**To:** design. **From:** engineering manager. **Subject:** kick-off, compact flat pneumatic cylinder, size 50, stroke 15

Our dealers sell to machine builders who push, lift, stop and clamp in narrow gaps. We need a flat, double-acting air cylinder to fit there. It should sell in the middle of the market, so cost matters, but not ahead of reliability.

**Volume and shop.** We will make 3,000 a year, with other strokes to follow. We machine aluminium and assemble pneumatics. No new tool may serve one stroke only, and the bench has no time for aligning parts by eye.

**Duty**
- Theoretical push of 978 N at 5 bar and 1,369 N at 7 bar.
- Stroke 15 mm, +1.4/0.
- Moves 40 kg along the rod, on the machine's own guide, landing at up to 200 mm/s. With 6 kg it runs at 500 mm/s.
- The rod holds its angle within 0.5 degrees each way under 1.25 N m, without an outside guide.
- Filtered, unoiled air at 0.5 to 7 bar, proof pressure 10.5 bar, -10 to 60 °C. No greasing in service.

**Space.** 45 mm thick, 120 mm wide and 120 mm long with the rod in, fittings excluded. Mass below 1 kg.

**Interfaces, fixed by customers' plates**
- Through the thickness: four M10 threads that also pass M8 screws, with heads sunk at either face, 42 mm apart across and 69 mm along.
- Each end face: two M10, 64 mm apart on the centre line.
- One narrow side: two M10, 69 mm apart, 9 mm off mid-thickness in opposite directions.
- Rod tip: M10 internal thread, 29 mm ahead of the front hole row when retracted, with 18 mm spanner flats parallel to the broad faces.
- G1/4 air connections, both on the other narrow side. A fitting 19 mm across flats must turn clear of the mounting plate.
- Top-entry switches for 4 mm C-slots must drop in from outside and detect the piston.

## Design

## What the gap and the loads demand

978 N at 5 bar needs 978 / 0.5 = 1,956 mm² of piston. Lifting 40 kg takes 392 N. Landing it at 200 mm/s means absorbing ½ × 40 × 0.2² = 0.8 J; 6 kg at 500 mm/s gives 0.75 J. If a stop yields about 0.4 mm, that energy adds about 4 kN (2 × 0.8 J / 0.4 mm). With 1,369 N of air behind it, the end of the stroke is the worst case, about 5.4 kN.

## Getting a 50 mm piston into 45 mm

| Layout | At the brief's limits | Verdict |
|---|---|---|
| One round piston | A 50 mm bore with 3 mm walls is 56 thick. The 39 mm bore that fits pushes only 597 N at 5 bar | too thick or too weak |
| Two round pistons side by side | Two 35.3 mm bores fit, 41.3 thick | needs two rods, seals and bushes, and a yoke to reach one M10 thread |
| One oval piston | 68 x 32 bore, 1,956 mm², 38 thick with 3 mm walls | chosen |

The oval also stops the rod turning. The flats are 36 long, so a guide ring with 0.1 mm of play a side turns 0.1 / 18 rad = 0.32 degrees. A fatter oval, 59.6 x 38, has the same area, but its 21.6 mm flats would let the rod turn 0.53 degrees, which misses the target.

The price is a flat wall under pressure. Taken as a simply supported strip, which is the cautious case, it sees 0.75 × 1.05 × 36² / 3² = 113 MPa at proof pressure. 6063-T6 yields above about 170 MPa.

## A tube between two nearly equal covers

A body milled in one piece would need a new program and a deep oval bore for every stroke. An extruded tube brings the bore, switch grooves and screw channels with it and is sawn to length. Only the tube and rod change with the stroke.

The covers are 104 x 39 x 24. They stand 0.5 mm beyond the tube on each broad face, so they alone sit on the plate. The head cover has the rod cover's holes, apart from the rod bore, and is turned over about its width. Both ports then stay on one side, and the side threads fall on opposite sides of mid-thickness.

Each cover has two M8 bolts on a diagonal, because the port and the side thread occupy the other two corners. Turned over, the second cover uses the other diagonal, so each of the tube's four channels is tapped from one end only. At 12 N m a bolt clamps with about 12 / (0.2 × 0.008) = 7.5 kN, against 2.7 kN of load.

An oval spigot on each tube end, 2 long with 0.08 mm of play a side, centres and clocks the cover. Nobody aligns the covers by eye.

## Stopping, sealing and feeding through one bumper

Each cover has a recess 3.5 deep for a urethane bumper. The spigot squeezes the bumper's rim from 1.9 to 1.5, so the bumper is also the cover gasket. Its pads stand 1 mm proud of the cover's inner face. That leaves 41 − 2 − 23.5 = 15.5 mm of travel.

Air goes from the port through a 4 mm drilling and a hole in the bumper into a channel round the pads, so it reaches a parked piston. At 500 mm/s it moves through the drilling at 0.5 × 1,956 / 12.6 = 78 m/s.

Plain pads could seal against the piston and leave about 960 mm² for the return stroke: 48 N at 0.5 bar, against an estimated 50 N of seal friction. A groove across each pad, 4 wide and 1 deep, therefore lets air in under the piston. The two add 190 mm², which makes 57 N.

The grooves cost bearing area, so the urethane is a stiff one, of 45 MPa in compression. At 7 bar the front pads yield 1,369 / 490 × 4.5 / 45 = 0.28 mm. The rear pads bear on only 290 mm², because of the piston's hollows, and yield 1,149 / 290 × 4.5 / 45 = 0.40 mm. A urethane of 25 MPa would yield 1.2 in all and make the stroke 0.3 too long.

The port lies 11.5 from the nearer broad face. A 19 mm hexagon has a corner radius of 11.0, so it turns clear.

## Piston, rod and what guides them

- **Joint.** A thread in the piston would tighten at no set angle, and the flats must lie level. Instead, the rod's 14 mm tail is pressed in against a shoulder and its hollow end flared. The flare seats on π/4 × (17² − 14²) = 73 mm², so the 4 kN landing load gives 55 MPa.
- **Guides.** A 12 mm bronze bush carries the rod in front, with 0.06 mm of play. An acetal ring carries the piston behind. The metal piston stands 0.4 off the bore and the ring 0.1, so the ring touches first.
- **Torque.** 1.25 N m over the 36 mm between contacts is 35 N. The pressed tail should hold about 19 N m, an estimate still to be tested.
- **Seal.** One two-lobed nitrile ring serves both directions, squeezed 0.45 mm. The bore's flats bulge an estimated 0.12 mm at 7 bar, which the squeeze covers.
- **Switching.** A magnet sits at each tip of the oval, held in the wear ring. Four grooves in the tube, 4.4 across with a 3.3 mouth, take the switches.

## Pieces and how they are made

| Piece | Material | Process | What it asks of the shape |
|---|---|---|---|
| Rod cover, head cover | aluminium 6061-T6 | milled from bar, anodised | one hole pattern for both |
| Tube | aluminium 6063-T6 | extruded, drawn, sawn, ends milled, hard anodised | constant section |
| Piston | aluminium A380 | die-cast, then milled | cored hollows with 3 degrees of draft |
| Rod | steel C45 | turned, ground, hard chromed | hollow tail for the flare |
| Bumper (2) | TPU of 45 MPa | injection moulded | flat back |
| Piston seal | nitrile | compression moulded | parting line off the sealing lands |
| Wear ring (2 halves) | acetal | injection moulded | gate on the free end of the lug |

The casting die and moulds serve every stroke. Aluminium is needed for mass: the covers and tube hold about 190 cm³, which would weigh 1.5 kg in steel.

Bought: four M8 x 30 screws, a 20 x 24 x 12 sintered bush, a 20 x 28 rod seal with wiper, and two 12 x 5 x 5 neodymium magnets. The cylinder has no cables; hoses, valve and flow controls belong to the machine.

## Assembly and service

1. Press the bush into the rod cover from inside, on a mandrel that sizes its bore. Fit the rod seal and a bumper.
2. Press the piston on the rod in a fixture that holds the flats level, with sealant on the tail, then flare the tail. Add the seal and the ring halves with their magnets.
3. Bolt the tube to the head cover over the second bumper.
4. Grease the bore and push the piston in past the lead-in chamfer.
5. Fit the front cover and tighten all four bolts on a flat plate.

Removing the front cover gives access to the rod seal, the piston seal and the front bumper; the rear bumper needs the head cover off. Rod and piston are replaced as one.

## Check against the brief

| Target | Verdict |
|---|---|
| Push 978 / 1,369 N | met, before friction |
| Stroke 15 +1.4/0 | 15.5 between unloaded pads; to be tested under pressure, where the pads at both ends may yield by 0.7 together, and more when warm. That makes 16.2 of the 16.4 allowed; if warm pads yield over 0.9, the piston must be longer |
| 45 x 120 x 120 mm | met, 39 x 104 x 108 |
| Below 1 kg | about 0.83 kg estimated; to be weighed |
| Moving 40 kg | 392 N against 821 N of pull at 5 bar; to be tested from the front stop, where the pads may leave only about 570 N |
| Landing 0.8 J; 500 mm/s | to be tested |
| 0.5 degrees under 1.25 N m | 0.32 without pressure; to be tested at 7 bar, where the flats bulge. The limit leaves 0.057 mm a side for tolerances and for the bulge at the ends of the flats, both to be worked out first |
| Start at 0.5 bar | 57 N against an estimated 50 on the return stroke, if the front pads seal beside their grooves; to be tested |
| Proof 10.5 bar | 113 MPa in the wall; to be tested |
| -10 to 60 °C, greased for life | to be tested |
| Mounting, rod and port interfaces | met: M10 threads 42 x 69 apart with 8.5 bores for M8, 64 apart in the ends, 69 apart and 9 off centre in the side; rod tip 19 + 10 = 29 ahead, flats 18; ports at least 11.5 from the plate against the fitting's 11.0 |
| C-slot switches | they fit; switching point to be tested |
| Tools shared by all strokes | met: only the lengths of the tube and rod change |
| No aligning by eye | met: spigots place the covers, a fixture levels the rod's flats |
| Middle-market cost | not costed; to be priced at 3,000 a year before release |

Starting pressure is the tightest point. If the seals rub 15% harder than estimated, the return stroke needs more than 0.5 bar to start, and the piston seal must be given less squeeze.

There are other weak spots, of which the first two stay open:
- The bolt counterbores leave 0.75 mm of metal at the cover's narrow sides. If a trial cover tears or bulges there, the covers must be wider.
- The side thread's drilling passes 0.9 mm from an end thread. With the thread 13 deep instead of 14, it would pass at 1.5; customers must be asked whether their screws allow that.
- The covers close the switch grooves, so switches that slide in from the end do not fit.
- The rod takes only slight side load, so the machine must guide the work.

design.py (build123d, millimetres) builds the pieces and their assembly, and ends with product, the parts list, where each made piece names the folder of its shop programs. Its other words: bodies: what moves as one, the first standing still; joins: how the copies of a body hold; joints: a tree, each at 0 in the pose drawn; stops: copies that meet at the end of a range; order: each copy with the way it comes from, and how far; show: about six seconds of the product at work; stands: false if it is held, hung or bolted down; mounted: what a wall, door or bench holds; set: formed after fitting; yearly: how many are made in a year; spec: the ratings, loads, sizes and flows of such a product; drives: what moves each axis; tools: tool points with their payload.

FILE: design.py
"""Plate cylinder, size 50, stroke 15: a double-acting air cylinder with an oval piston.

Each piece is built with Z along the rod, X across the width and Y through the thickness.
"""
import math

from build123d import *


# Air
STROKE = 15
TRAVEL = STROKE + 0.5
RATED_BAR, MOST_BAR, PROOF_BAR = 5, 7, 10.5
BORE_W, BORE_T = 68, 32  # the area of a 50 mm round piston
BORE_AREA = (BORE_W - BORE_T) * BORE_T + math.pi * BORE_T**2 / 4

# Threads: major diameter, pitch, core drill
M8 = (8, 1.25, 6.8)
M10 = (10, 1.5, 8.5)
G1_4 = (13.157, 1.337, 11.8)
RUN_OUT = 2.5  # drilled beyond a blind thread
DRILL_POINT = 140
LEAD_IN = 0.5
EDGE = 0.4

# Covers
COVER_W, COVER_T, COVER_L = 104, 39, 24
MOUNT_PITCH, MOUNT_Z = 42, 10
MOUNT_CB_D, MOUNT_CB_DEPTH = 14, 8.5  # for ISO 4762 M8 mounting screws at 12 N m, whose heads bear on a flat floor
END_PITCH = 64
END_DEPTH = 15
SIDE_Y, SIDE_Z = 9, 10
SIDE_DEPTH = 14
PORT_Y, PORT_Z, PORT_DEPTH = -8, 13, 11  # a fitting of 19 across flats turns clear of the mounting plate
MARK_Y, MARK_DEPTH = 15.5, 0.5  # a fine V groove along the port side
AIR_X, AIR_Y, AIR_Z = 28.5, -8.5, 16.5  # where the two air drillings meet
AIR_D, FEED_D, FEED_PAST = 4, 4.2, 0.5  # from the port, and into the chamber
BOLT_X, BOLT_Y = 44.5, 6.5
BOLT_CB_D, BOLT_CB_DEPTH = 13.5, 8.5
BOLT_HEAD_D, BOLT_HEAD_H, BOLT_KEY, BOLT_KEY_DEPTH = 13, 8, 6, 4.4  # ISO 4762 M8
BOLT_HOLE_D, BOLT_L = 8.5, 30
BOLTS = [(BOLT_X, BOLT_Y), (-BOLT_X, -BOLT_Y)]
RECESS_OVER, RECESS_DEPTH = 2, 3.5  # seat of the bumper and of the tube's pilot, beyond the bore all round
RECESS_Z = COVER_L - RECESS_DEPTH

# Rod bearing and seal
ROD_D = 20
NOSE_BORE_D = 23
GLAND_D, GLAND_Z, GLAND_W = 28, 2, 5.5  # groove for a 20 x 28 rod seal
BUSH_D, BUSH_L = 24, 12  # stock sintered bush
BUSH_PRESS = 0.045  # s8 in a bored H7 seat
BUSH_OVER = 0.05  # its free bore, which closes to 20.02 (H8) on the sizing mandrel that presses it in
BUSH_Z = RECESS_Z - BUSH_L
LIP_PRESS = 0.4

# Tube
TUBE_L = 26 + STROKE
TUBE_W, TUBE_T, TUBE_R = 77, 38, 0.8
RIB_W, RIB_T, RIB_R = 100, 24, 2.5
SWITCH_D = 4.4  # C-slot 4 with a mouth of 3.3, for top-entry switches 2.8 wide (D-M9, SMT-10M)
SWITCH_LIP, SWITCH_LIP_W, SWITCH_LIP_H, SWITCH_LIP_R = 0.6, 4.5, 3.5, 0.25
TUBE_THREAD = 17.5
PILOT_L, PILOT_LEAD = 2, 0.3  # an oval spigot on each end, which centres and clocks the cover
PILOT_PLAY = 0.08  # a side; the anodising leaves 0.06, more than pilot and seat scatter together
BORE_LEAD, BORE_LEAD_ANGLE = 0.6, 20  # the seated piston seal stands 0.45 over the bore
BORE_LEAD_L = BORE_LEAD / math.tan(math.radians(BORE_LEAD_ANGLE))

# Bumper, in a urethane of 45 MPa
BUMPER_PLAY = 0.1
RIM_H, PAD_H, HUB_H = 1.9, 4.5, 3.7  # the tube's pilot squeezes the rim to 1.5
PAD_UNDER = 4
HUB_D, BUMPER_HOLE_D, VENT_D = 30, 22.5, 4.5
PAD_GROOVE_X, PAD_GROOVE_W, PAD_GROOVE_DEPTH = 19.5, 4, 1  # lets air in under a parked piston
PAD_PROUD = PAD_H - RECESS_DEPTH

# Piston
PISTON_L = TUBE_L - TRAVEL - 2 * PAD_PROUD
PISTON_GAP = 0.4
SEAL_Z, SEAL_GROOVE_W, SEAL_GROOVE_DEPTH = 2.5, 4, 4  # depth from the bore
RING_Z, RING_GROOVE_W = 13.7, 5.8
SLOT_X, SLOT_Z, SLOT_W = 24, 8.5, 5.4  # seats of the wear ring's lugs
TAIL_D, TAIL_L, FLARE = 14, 13, 1.5
WELL_D, CORE_DRAFT, CORE_FILLET = 21, 3, 0.8
POCKET = [(13.5, 1.5), (22.5, 1.5), (22.5, 9.5), (11, 9.5)]  # one of four, at the head side's face; they leave a closed hub
POCKET_Z, POCKET_R = 4, 2.5
DIMPLE_X, DIMPLE_Y, DIMPLE_D, DIMPLE_Z = 27, 4, 4.5, 17
RELIEF_Z, RELIEF_W, RELIEF_L, RELIEF_R, RELIEF_DEPTH = 10.2, 30, 3, 1.2, 3.1

# Piston seal
SEAL_W, SEAL_WAIST, SEAL_LAND, SEAL_R = 3.7, 1.6, 0.6, 0.3
SEAL_CROWN, SEAL_NOTCH = 0.7, 1.6  # blunt lobes, whose shoulders lean on the groove's flanks and keep the seal upright
SEAL_HUG, SEAL_PRESS = 0.1, 0.35  # its free shape, into the groove's floor and into the bore, whose flats bulge 0.12 at 7 bar

# Wear ring, in two halves, and magnets
RING_T, RING_SPLIT = 1.5, 1.5
RING_GAP = 0.1  # a side; the bush lets the ring move 0.14 or more, so the ring bears before the rod cocks
RING_END_PLAY = 0.1
LUG_W, LUG_UNDER, LUG_PLAY = 16, 0.4, 0.2
GATE_ROOM = 0.7  # between the lug's end and its seat, for a gate vestige of 0.5 and the ring's end play
LUG_H = RING_Z + RING_END_PLAY - SLOT_Z - GATE_ROOM
MAGNET_X, MAGNET_A, MAGNET_L = 28, 5, 12  # both are magnetised along the rod
MAGNET_PRESS, MAGNET_LEAD = 0.06, 0.3

# Rod
ROD_OUT = 19
ROD_PLAY = 0.08  # the chrome brings the rod to 19.96 (f8), which leaves 0.06 in the pressed bush
TAIL_PRESS = 0.02  # r6 in a reamed H7 bore; it holds 19 N m, where the rod is allowed 1.25
HOLLOW_D, HOLLOW_DEPTH = 10, 2.5  # leaves a lip of 2 on the tail, which an orbital riveter rolls outward
FLATS_AF, FLATS_L = 18, 6
TIP_CHAMFER = 1
TIP_DEPTH = 15
BODY_L = 2 * COVER_L + TUBE_L
PISTON_AT = COVER_L + PAD_PROUD + TRAVEL
ROD_L = ROD_OUT + PISTON_AT


def oval(over=0.0):
    """Width and thickness of the bore's outline, moved outward by over."""
    return BORE_W + 2 * over, BORE_T + 2 * over


def point_length(d):
    return d / 2 / math.tan(math.radians(DRILL_POINT / 2))


def drilled_hole(d, depth):
    """Half section of a blind hole that ends in the drill's point."""
    return [(0, 0), (d / 2, 0), (d / 2, depth), (0, depth + point_length(d))]


def tapped_hole(thread, depth, flat=False):
    """Half section of a blind thread, with its lead-in and the drilled run-out."""
    r, core = thread[0] / 2, thread[2] / 2
    floor = depth + RUN_OUT
    return [(0, 0), (r + LEAD_IN, 0), (r, LEAD_IN), (r, depth), (core, depth), (core, floor),
            (0, floor if flat else floor + point_length(2 * core))]


def hole_sketch(section, mouth, way):
    """A hole's half section at its mouth, and the axis to revolve it about."""
    across = Vector(1, 0, 0) if way[0] == 0 else Vector(0, 0, 1)
    plane = Plane(origin=mouth, x_dir=across, z_dir=across.cross(Vector(way)))
    with BuildSketch(plane) as sketch:
        Polygon(*section, align=None)
    return sketch.sketch, Axis(mouth, way)


def make_head_cover():
    """The outer face is z = 0. The rod cover has the same holes."""
    with BuildPart() as cover:
        with BuildSketch():
            Rectangle(COVER_W, COVER_T)
        extrude(amount=COVER_L)
        chamfer(cover.edges(), EDGE)

        # Seat of the bumper and the tube's pilot
        with BuildSketch(Plane.XY.offset(COVER_L)):
            SlotOverall(*oval(RECESS_OVER))
        extrude(amount=-RECESS_DEPTH, mode=Mode.SUBTRACT)
        chamfer(cover.faces().sort_by(Axis.Z)[-1].inner_wires()[0].edges(), PILOT_LEAD)

        # V groove along the port side
        with BuildSketch():
            with Locations((COVER_W / 2, MARK_Y)):
                RegularPolygon(MARK_DEPTH, 4)
        extrude(amount=COVER_L, mode=Mode.SUBTRACT)

        # Cover bolts
        with Locations(Plane(origin=(0, 0, 0), x_dir=(1, 0, 0), z_dir=(0, 0, -1))):
            with Locations(*[(x, -y) for x, y in BOLTS]):
                CounterBoreHole(BOLT_HOLE_D / 2, BOLT_CB_D / 2, BOLT_CB_DEPTH)

        # Mounting threads through the broad faces, counterbored from both sides
        r, cb = M10[0] / 2, MOUNT_CB_D / 2
        half = [(cb + EDGE, 0), (cb, EDGE), (cb, MOUNT_CB_DEPTH), (r, MOUNT_CB_DEPTH)]
        through = [(0, 0), *half, *[(a, COVER_T - b) for a, b in reversed(half)], (0, COVER_T)]
        holes = [(through, (side * MOUNT_PITCH / 2, COVER_T / 2, MOUNT_Z), (0, -1, 0)) for side in (1, -1)]

        # Mounting threads in the end face and the narrow side
        holes += [(tapped_hole(M10, END_DEPTH, flat=True), (side * END_PITCH / 2, 0, 0), (0, 0, 1)) for side in (1, -1)]
        holes += [(tapped_hole(M10, SIDE_DEPTH), (-COVER_W / 2, SIDE_Y, SIDE_Z), (1, 0, 0))]

        # Port and air drillings
        holes += [(tapped_hole(G1_4, PORT_DEPTH, flat=True), (COVER_W / 2, PORT_Y, PORT_Z), (-1, 0, 0)),
                  (drilled_hole(AIR_D, COVER_W / 2 - AIR_X), (COVER_W / 2, AIR_Y, AIR_Z), (-1, 0, 0)),
                  (drilled_hole(FEED_D, RECESS_Z - AIR_Z + FEED_PAST), (AIR_X, AIR_Y, RECESS_Z), (0, 0, -1))]
        for hole in holes:
            revolve(*hole_sketch(*hole), mode=Mode.SUBTRACT)
    return cover.part


def make_rod_cover():
    nose, gland, seat = NOSE_BORE_D / 2, GLAND_D / 2, BUSH_D / 2
    blank = make_head_cover()
    with BuildPart() as cover:
        add(blank)
        # Wiper bore, seal groove, shoulder and bush seat
        with BuildSketch(Plane.XZ):
            Polygon((0, 0), (nose + EDGE, 0), (nose, EDGE), (nose, GLAND_Z), (gland, GLAND_Z),
                    (gland, GLAND_Z + GLAND_W), (nose, GLAND_Z + GLAND_W), (nose, BUSH_Z), (seat, BUSH_Z),
                    (seat, RECESS_Z - LEAD_IN), (seat + LEAD_IN, RECESS_Z), (0, RECESS_Z), align=None)
        revolve(axis=Axis.Z, mode=Mode.SUBTRACT)
    return cover.part


def tube_section():
    """The extruded profile, drawn to size in the bore."""
    with BuildSketch() as section:
        RectangleRounded(TUBE_W, TUBE_T, TUBE_R)
        RectangleRounded(RIB_W, RIB_T, RIB_R)
        # Switch grooves with raised lips, in the four corners
        Rectangle(TUBE_W + 2 * SWITCH_LIP_W, RIB_T + 2 * SWITCH_LIP)
        Rectangle(TUBE_W + 2 * SWITCH_LIP, RIB_T + 2 * SWITCH_LIP_H)
        with GridLocations(TUBE_W + 2 * SWITCH_LIP, RIB_T + 2 * SWITCH_LIP, 2, 2):
            Circle(SWITCH_D / 2, mode=Mode.SUBTRACT)
        fillet([v for v in section.vertices() if abs(v.X) > (TUBE_W + SWITCH_LIP) / 2 and abs(v.Y) > (RIB_T + SWITCH_LIP) / 2], SWITCH_LIP_R)
        SlotOverall(*oval(), mode=Mode.SUBTRACT)
        # Screw channels
        with GridLocations(2 * BOLT_X, 2 * BOLT_Y, 2, 2):
            Circle(M8[2] / 2, mode=Mode.SUBTRACT)
    return section.sketch


def make_tube():
    r = M8[0] / 2
    thread = [(0, 0), (r + EDGE, 0), (r, EDGE), (r, TUBE_THREAD), (0, TUBE_THREAD)]
    section = tube_section()
    with BuildPart() as tube:
        extrude(section, amount=TUBE_L)
        # A pilot on each end
        with BuildSketch(Plane.XY.offset(-PILOT_L), Plane.XY.offset(TUBE_L)):
            SlotOverall(*oval(RECESS_OVER - PILOT_PLAY))
            SlotOverall(*oval(), mode=Mode.SUBTRACT)
        extrude(amount=PILOT_L)
        # Lead-ins for the piston seal and for the cover
        for side in (0, -1):
            end = tube.faces().sort_by(Axis.Z)[side]
            chamfer(end.inner_wires()[0].edges(), BORE_LEAD, BORE_LEAD_L, reference=end)
            chamfer(tube.faces().sort_by(Axis.Z)[side].outer_wire().edges(), PILOT_LEAD)
        # One diagonal of channels is tapped from each end
        for x, y in BOLTS:
            revolve(*hole_sketch(thread, (x, y, 0), (0, 0, 1)), mode=Mode.SUBTRACT)
            revolve(*hole_sketch(thread, (x, -y, TUBE_L), (0, 0, -1)), mode=Mode.SUBTRACT)
    return tube.part


def piston_cores(stock=0.0):
    """The hollows that keep the cast walls even, from the head side and through its stock."""
    top, slope = PISTON_L + stock, math.tan(math.radians(CORE_DRAFT))
    with BuildSketch(Plane.XY.offset(top)) as well:
        Circle(WELL_D / 2 + (top - TAIL_L) * slope)
    with BuildSketch(Plane.XY.offset(top)) as pockets:
        Polygon(*POCKET, align=None)
        fillet(pockets.vertices(), POCKET_R)
        if stock:
            offset(amount=stock * slope)
        mirror(about=Plane.XZ)
        mirror(about=Plane.YZ)
    with BuildSketch(Plane.XY.offset(top)) as dimples:
        with GridLocations(2 * DIMPLE_X, 2 * DIMPLE_Y, 2, 2):
            Circle(DIMPLE_D / 2 + stock * slope)
    cores = []
    for sketch, floor in ((well, TAIL_L), (pockets, POCKET_Z), (dimples, DIMPLE_Z)):
        with BuildPart() as core:
            extrude(sketch.sketch, amount=top - floor, dir=(0, 0, -1), taper=CORE_DRAFT)
            fillet(core.edges().group_by(Axis.Z)[0], CORE_FILLET)
        cores.append(core.part)
    return cores


def piston_reliefs():
    """A shallow cast hollow in each broad side, between the two grooves."""
    floor = BORE_T / 2 - PISTON_GAP - RELIEF_DEPTH
    with BuildPart() as reliefs:
        with BuildSketch(Plane.XZ.offset(floor)):
            with Locations((0, RELIEF_Z)):
                RectangleRounded(RELIEF_W, RELIEF_L, RELIEF_R)
        extrude(amount=RELIEF_DEPTH + 1, taper=-CORE_DRAFT)
        fillet(reliefs.faces().sort_by(Axis.Y)[-1].edges(), CORE_FILLET)
        mirror(about=Plane.XZ)
    return reliefs.part


def make_piston():
    """The rod side is z = 0."""
    r = TAIL_D / 2
    hollows = [*piston_cores(), piston_reliefs()]
    with BuildPart() as piston:
        with BuildSketch():
            SlotOverall(*oval(-PISTON_GAP))
        extrude(amount=PISTON_L)
        chamfer(piston.faces().filter_by(Plane.XY).edges(), LEAD_IN)

        # Grooves for the seal and the wear ring
        for z, width, depth in ((SEAL_Z, SEAL_GROOVE_W, SEAL_GROOVE_DEPTH), (RING_Z, RING_GROOVE_W, RING_GAP + RING_T)):
            with BuildSketch(Plane.XY.offset(z)):
                SlotOverall(*oval())
                SlotOverall(*oval(-depth), mode=Mode.SUBTRACT)
            extrude(amount=width, mode=Mode.SUBTRACT)

        # A seat for the wear ring's lug across each tip
        with BuildSketch(Plane.XY.offset(SLOT_Z)):
            Rectangle(*oval())
            Rectangle(2 * SLOT_X, BORE_T, mode=Mode.SUBTRACT)
        extrude(amount=SLOT_W, mode=Mode.SUBTRACT)

        # Cored hollows
        for hollow in hollows:
            add(hollow, mode=Mode.SUBTRACT)

        # Bore for the rod's tail, countersunk for the flare
        with BuildSketch(Plane.XZ):
            Polygon((0, 0), (r + LEAD_IN, 0), (r, LEAD_IN), (r, TAIL_L - FLARE), (r + FLARE, TAIL_L), (0, TAIL_L), align=None)
        revolve(axis=Axis.Z, mode=Mode.SUBTRACT)
    return piston.part


def make_rod(flared=True):
    """The tip is z = 0. Before it is flared, the tail's hollow end is straight and holds the same metal."""
    r, tail, hollow, end = (ROD_D - ROD_PLAY) / 2, (TAIL_D + TAIL_PRESS) / 2, HOLLOW_D / 2, ROD_L + TAIL_L
    if flared:
        tail_end = [(tail, end - FLARE), (tail + FLARE, end), (hollow + FLARE, end), (hollow, end - FLARE)]
    else:
        tail_end = [(tail, end + tail_spare() - EDGE), (tail - EDGE, end + tail_spare()), (hollow, end + tail_spare())]
    tail_end += [(hollow, end - HOLLOW_DEPTH), (0, end - HOLLOW_DEPTH - point_length(HOLLOW_D))]
    with BuildPart() as rod:
        with BuildSketch(Plane.XZ):
            Polygon((0, 0), (r - TIP_CHAMFER, 0), (r, TIP_CHAMFER), (r, ROD_L - EDGE), (r - EDGE, ROD_L), (tail, ROD_L), *tail_end, align=None)
        revolve(axis=Axis.Z)

        # Spanner flats with a bevelled run-out
        flat, rise = FLATS_AF / 2, ROD_D - FLATS_AF
        with BuildSketch(Plane.YZ):
            Polygon((flat, 0), (flat + rise, 0), (flat + rise, FLATS_L + rise), (flat, FLATS_L), align=None)
            mirror(about=Plane.YZ)
        extrude(amount=r, both=True, mode=Mode.SUBTRACT)

        # M10 thread for the tool
        revolve(*hole_sketch(tapped_hole(M10, TIP_DEPTH), (0, 0, 0), (0, 0, 1)), mode=Mode.SUBTRACT)
    return rod.part


def tail_spare():
    """Length of tail that goes into the flare."""
    r, hollow = TAIL_D / 2, HOLLOW_D / 2
    return (FLARE**2 * (r - hollow) + EDGE**2 * r) / (r**2 - hollow**2)


def make_bumper():
    """Stop and cover gasket in one. Its back is z = 0; the rim is drawn unsqueezed."""
    with BuildPart() as bumper:
        # Web, whose rim the tube's pilot pinches
        with BuildSketch():
            SlotOverall(*oval(RECESS_OVER - BUMPER_PLAY))
        extrude(amount=RIM_H)

        # Two pads on which the piston lands, with a low hub between them
        with BuildSketch():
            Circle(HUB_D / 2)
        extrude(amount=HUB_H)
        with BuildSketch():
            SlotOverall(*oval(-PAD_UNDER))
            Circle(HUB_D / 2, mode=Mode.SUBTRACT)
        extrude(amount=PAD_H)

        # An air groove across each pad
        with BuildSketch(Plane.XY.offset(PAD_H)):
            with GridLocations(2 * PAD_GROOVE_X, 0, 2, 1):
                Rectangle(PAD_GROOVE_W, BORE_T)
        extrude(amount=-PAD_GROOVE_DEPTH, mode=Mode.SUBTRACT)

        # The rod's hole, and an air hole for either way round
        with BuildSketch():
            Circle(BUMPER_HOLE_D / 2)
            with Locations((AIR_X, AIR_Y), (-AIR_X, -AIR_Y)):
                Circle(VENT_D / 2)
        extrude(amount=PAD_H, mode=Mode.SUBTRACT)
    return bumper.part


def make_piston_seal():
    """Two lobes and a waist, in the free shape. The middle plane is z = 0."""
    inner, outer = BORE_T / 2 - SEAL_GROOVE_DEPTH - SEAL_HUG, BORE_T / 2 + SEAL_PRESS
    middle, notch = (inner + outer) / 2, SEAL_NOTCH / 2
    side = [(inner, SEAL_LAND / 2), (inner + SEAL_CROWN, SEAL_W / 2), (middle - notch, SEAL_W / 2), (middle, SEAL_WAIST / 2),
            (middle + notch, SEAL_W / 2), (outer - SEAL_CROWN, SEAL_W / 2), (outer, SEAL_LAND / 2)]
    straight = (BORE_W - BORE_T) / 2
    with BuildPart() as seal:
        with BuildSketch(Plane.YZ.offset(straight)) as lobes:
            Polygon(*[(y, -z) for y, z in side], *reversed(side), align=None)
            fillet([v for v in lobes.vertices() if abs(v.Y) > SEAL_LAND / 2 + 0.1], SEAL_R)
        revolve(axis=Axis((straight, 0, 0), (0, 0, -1)), revolution_arc=180)
        extrude(seal.faces().filter_by(Plane.YZ), amount=straight, dir=(-1, 0, 0))
        mirror(about=Plane.YZ)
    return seal.part


def make_wear_ring():
    """One of the ring's two halves, which slide on from the piston's tips. The lug's root is z = 0."""
    with BuildPart() as ring:
        with BuildSketch():
            SlotOverall(*oval(-RING_GAP))
            SlotOverall(*oval(-RING_GAP - RING_T), mode=Mode.SUBTRACT)
            split(bisect_by=Plane.YZ.offset(RING_SPLIT / 2))
        extrude(amount=RING_GROOVE_W - 2 * RING_END_PLAY)

        # Lug at the tip, with a window that grips the magnet
        with BuildSketch():
            SlotOverall(*oval(-LUG_UNDER))
            Rectangle(BORE_W, LUG_W, mode=Mode.INTERSECT)
            split(bisect_by=Plane.YZ.offset(SLOT_X + LUG_PLAY))
            with Locations((MAGNET_X, 0)):
                Rectangle(MAGNET_A - MAGNET_PRESS, MAGNET_L - MAGNET_PRESS, mode=Mode.SUBTRACT)
        extrude(amount=-LUG_H)
        chamfer(ring.faces().sort_by(Axis.Z)[0].inner_wires()[0].edges(), MAGNET_LEAD)
    return ring.part


def make_magnet():
    with BuildPart() as magnet:
        Box(MAGNET_A, MAGNET_L, MAGNET_A)
        chamfer(magnet.edges(), 0.2)
    return magnet.part


def make_rod_bush():
    """In the free shape, before it is pressed in."""
    with BuildPart() as bush:
        with BuildSketch():
            Circle((BUSH_D + BUSH_PRESS) / 2)
            Circle((ROD_D + BUSH_OVER) / 2, mode=Mode.SUBTRACT)
        extrude(amount=BUSH_L)
        chamfer(bush.edges().filter_by(GeomType.CIRCLE), 0.3)
    return bush.part


def make_rod_seal():
    """A U-cup with a wiper nose, in the free shape. Its heel is z = 0."""
    rod, groove, nose = ROD_D / 2, GLAND_D / 2, NOSE_BORE_D / 2 - 0.1
    length, wiper, middle = GLAND_W - 0.5, EDGE - GLAND_Z, (ROD_D + GLAND_D) / 4
    with BuildPart() as seal:
        with BuildSketch(Plane.XZ):
            Polygon((rod - LIP_PRESS / 2, wiper), (nose - 0.4, wiper), (nose, wiper + 0.6), (nose, 0), (groove - 0.5, 0), (groove - 0.1, 0.4),
                    (groove + LIP_PRESS, length - 0.6), (groove - 0.1, length), (middle + 0.9, length), (middle, length / 2),
                    (middle - 0.9, length), (rod + 0.1, length), (rod - LIP_PRESS, length - 0.6), (rod + 0.2, 0), align=None)
        revolve(axis=Axis.Z)
    return seal.part


def make_cover_bolt():
    with BuildPart() as bolt:
        with BuildSketch():
            Circle(BOLT_HEAD_D / 2)
        extrude(amount=BOLT_HEAD_H)
        with BuildSketch():
            Circle(M8[0] / 2)
        extrude(amount=-BOLT_L)
        rims = bolt.edges().filter_by(GeomType.CIRCLE).sort_by(Axis.Z)
        chamfer([rims[0], rims[-1]], 0.7)
        with BuildSketch(Plane.XY.offset(BOLT_HEAD_H)):
            RegularPolygon(BOLT_KEY / 2, 6, major_radius=False)
        extrude(amount=-BOLT_KEY_DEPTH, mode=Mode.SUBTRACT)
    return bolt.part


AXIS_Z = COVER_T / 2
FRONT = Pos(0, 0, AXIS_Z) * Plane.YZ.location
REAR = FRONT * Pos(0, 0, BODY_L) * Rot(180, 0, 0)
PISTON = FRONT * Pos(0, 0, PISTON_AT)
TIPS = [PISTON, PISTON * Rot(0, 0, 180)]

if __name__ == "__main__":
    bumper, bolt, ring, magnet = make_bumper(), make_cover_bolt(), make_wear_ring(), make_magnet()
    assembly = Compound(children=[
        FRONT * make_rod_cover(),  # Rod cover-1
        REAR * make_head_cover(),  # Head cover-1
        FRONT * Pos(0, 0, COVER_L) * make_tube(),  # Tube-1
        *[end * Pos(x, y, BOLT_CB_DEPTH) * Rot(180, 0, 0) * bolt for end in (FRONT, REAR) for x, y in BOLTS],  # Cover bolt
        *[end * Pos(0, 0, RECESS_Z) * bumper for end in (FRONT, REAR)],  # Bumper
        FRONT * Pos(0, 0, BUSH_Z) * make_rod_bush(),  # Rod bush-1
        FRONT * Pos(0, 0, GLAND_Z) * make_rod_seal(),  # Rod seal-1
        FRONT * Pos(0, 0, -ROD_OUT) * make_rod(),  # Rod-1
        PISTON * make_piston(),  # Piston-1
        PISTON * Pos(0, 0, SEAL_Z + SEAL_GROOVE_W / 2) * make_piston_seal(),  # Piston seal-1
        *[tip * Pos(0, 0, RING_Z + RING_END_PLAY) * ring for tip in TIPS],  # Wear ring
        *[tip * Pos(MAGNET_X, 0, SLOT_Z + SLOT_W / 2) * magnet for tip in TIPS],  # Magnet
    ])

RATED_N, PEAK_N = round(BORE_AREA * RATED_BAR / 10), round(BORE_AREA * MOST_BAR / 10)
BLOW_N = 4000  # what the load adds at the end of the stroke, as a bumper takes the 0.8 J that it is allowed

product = {
    "name": "Plate cylinder with oval piston, size 50, stroke 15",
    "yearly": 3000,
    "pieces": {
        "Rod cover": {"folder": "rod_cover", "material": "aluminium 6061-T6", "finish": "anodised aluminium"},
        "Head cover": {"folder": "head_cover", "material": "aluminium 6061-T6", "finish": "anodised aluminium"},
        "Tube": {"folder": "tube", "material": "aluminium 6063-T6", "finish": "anodised aluminium"},
        "Piston": {"folder": "piston", "material": "aluminium A380", "finish": "aluminium"},
        "Rod": {"folder": "rod", "material": "steel C45", "finish": "chrome", "set": True},
        "Bumper": {"folder": "bumper", "material": "TPU", "finish": "#d9b45a plastic"},
        "Piston seal": {"folder": "piston_seal", "material": "rubber NBR", "finish": "black rubber"},
        "Wear ring": {"folder": "wear_ring", "material": "acetal (POM)", "finish": "white plastic"},
        "Cover bolt": {"bought": f"ISO4762 M8x{BOLT_L}", "finish": "zinc steel"},
        "Rod bush": {"bought": "oil-filled sintered bronze bush 20 x 24 x 12, ISO 2795, F8/s8", "material": "sintered bronze", "finish": "bronze", "grams": 11},
        "Rod seal": {"bought": "pneumatic rod lip seal with wiper, NBR, 20 x 28 x 5", "material": "rubber NBR", "finish": "black rubber", "grams": 2},
        "Magnet": {"bought": "neodymium block magnet 12 x 5 x 5", "material": "neodymium", "finish": "nickel", "grams": 2.2},
    },
    "bodies": {
        "body": ["Rod cover-1", "Head cover-1", "Tube-1"],
        "rod": ["Rod-1", "Piston-1", "Piston seal-1", "Wear ring-1", "Wear ring-2", "Magnet-1", "Magnet-2"],
    },
    "joins": [["Rod bush-1", "Rod cover-1", "press"], ["Rod-1", "Piston-1", "press"], ["Rod-1", "Piston-1", "stake"],
              ["Magnet-1", "Wear ring-1", "press"], ["Magnet-2", "Wear ring-2", "press"]],
    "joints": [{"name": "stroke", "type": "slide", "on": "body", "moves": "rod", "at": [0, 0, AXIS_Z], "axis": [-1, 0, 0], "range": [0, TRAVEL]}],
    "stops": [{"joint": "stroke", "at": 0, "between": ["Piston-1", "Bumper-2"]},
              {"joint": "stroke", "at": TRAVEL, "between": ["Piston-1", "Bumper-1"]}],
    # Supply: air of 0.5 to 7 bar from the machine's 5/2 valve. The head port extends the rod, the rod port draws it back.
    # The machine's dump valve is the stop. The cylinder has no electrics; its magnets work top-entry switches that the user drops into the grooves.
    # The ratings are the push at 5 and 7 bar; the pull is 821 and 1149 N, since the rod takes area
    "drives": [{"joint": "stroke", "by": ["Tube-1", "Piston-1"], "rated": RATED_N, "peak": PEAK_N, "speed": 500}],
    # The load is pushed or lifted along the rod on the machine's guide, and lands at 200 mm/s at most; 500 is for 6 kg
    "tools": [{"on": "Rod-1", "at": [-ROD_OUT, 0, AXIS_Z], "payload_kg": 40}],
    "order": [
        {"group": "front", "steps": [
            {"put": ["Rod cover-1"]},
            # A stepped mandrel presses the bush home and sizes its bore
            {"put": ["Rod bush-1"], "from": [1, 0, 0], "travel": 20},
            # The seal is greased, and folded to pass the wiper bore
            {"put": ["Rod seal-1"], "from": [-1, 0, 0], "travel": 12},
            {"put": ["Bumper-1"], "from": [1, 0, 0], "travel": 10}]},
        *[{"group": f"ring half {n}", "steps": [
            {"put": [f"Wear ring-{n}"]},
            {"put": [f"Magnet-{n}"], "from": [-1, 0, 0], "travel": 10}]} for n in (1, 2)],
        {"group": "piston", "steps": [
            {"put": ["Rod-1"]},
            # The press holds the rod by its flats, level with the oval. Anaerobic sealant on the tail makes the joint airtight
            {"put": ["Piston-1"], "from": [1, 0, 0], "travel": 20},
            {"put": ["Piston seal-1"], "from": [-1, 0, 0], "travel": 70},
            {"put": ["@ring half 1"], "from": [0, 1, 0], "travel": 40},
            {"put": ["@ring half 2"], "from": [0, -1, 0], "travel": 40}]},
        {"put": ["Head cover-1"]},
        {"put": ["Bumper-2"], "from": [-1, 0, 0], "travel": 10},
        {"put": ["Tube-1"], "from": [-1, 0, 0], "travel": 10},
        {"put": ["Cover bolt-3", "Cover bolt-4"], "from": [1, 0, 0], "travel": 45},
        # Bore, rod, seals and wear ring get lithium grease, NLGI 2, for life
        {"put": ["@piston"], "from": [-1, 0, 0], "travel": 45},
        # A cap on the rod's tip shields the rod seal from the flats
        {"put": ["@front"], "from": [-1, 0, 0], "travel": 50},
        {"put": ["Cover bolt-1", "Cover bolt-2"], "from": [-1, 0, 0], "travel": 45},
    ],
    "show": [{"move": {"stroke": TRAVEL}, "seconds": 1}, {"move": {"stroke": TRAVEL}, "seconds": 0.8}, {"move": {"stroke": 0}, "seconds": 1},
             {"move": {"stroke": TRAVEL}, "seconds": 0.5}, {"move": {"stroke": 0}, "seconds": 0.5},
             {"move": {"stroke": TRAVEL}, "seconds": 1}, {"move": {"stroke": 0}, "seconds": 1}],
    "stands": False,
    "mounted": ["Rod cover-1", "Head cover-1"],
    "spec": {
        "size": [BODY_L + ROD_OUT, COVER_W, COVER_T],
        "grams": 830,
        "mates": [["Rod cover-1", "G1/4"], ["Head cover-1", "G1/4"], ["Rod-1", "M10"], ["Rod cover-1", "M10"], ["Head cover-1", "M10"]],
        "work": [{"drive": "stroke", "by": "fluid", "out": "stroke", "travel": TRAVEL, "newtons": round(0.7 * RATED_N), "rated": RATED_N}],
        "loads": [{"in": "Tube-1", "bar": PROOF_BAR}, {"joint": "stroke", "newtons": PEAK_N + BLOW_N}],
        "flows": [
            {"of": "air", "bar": MOST_BAR, "in": [PORT_Z, COVER_W / 2 - 2, AXIS_Z + PORT_Y],
             "out": [COVER_L + STROKE / 2, AIR_X, AXIS_Z], "open": {"stroke": 0}, "bore": 3.5},
            {"of": "air", "bar": MOST_BAR, "in": [BODY_L - PORT_Z, COVER_W / 2 - 2, AXIS_Z - PORT_Y],
             "out": [BODY_L - COVER_L - STROKE / 2, AIR_X, AXIS_Z], "open": {"stroke": TRAVEL}, "bore": 3.5}],
    },
}
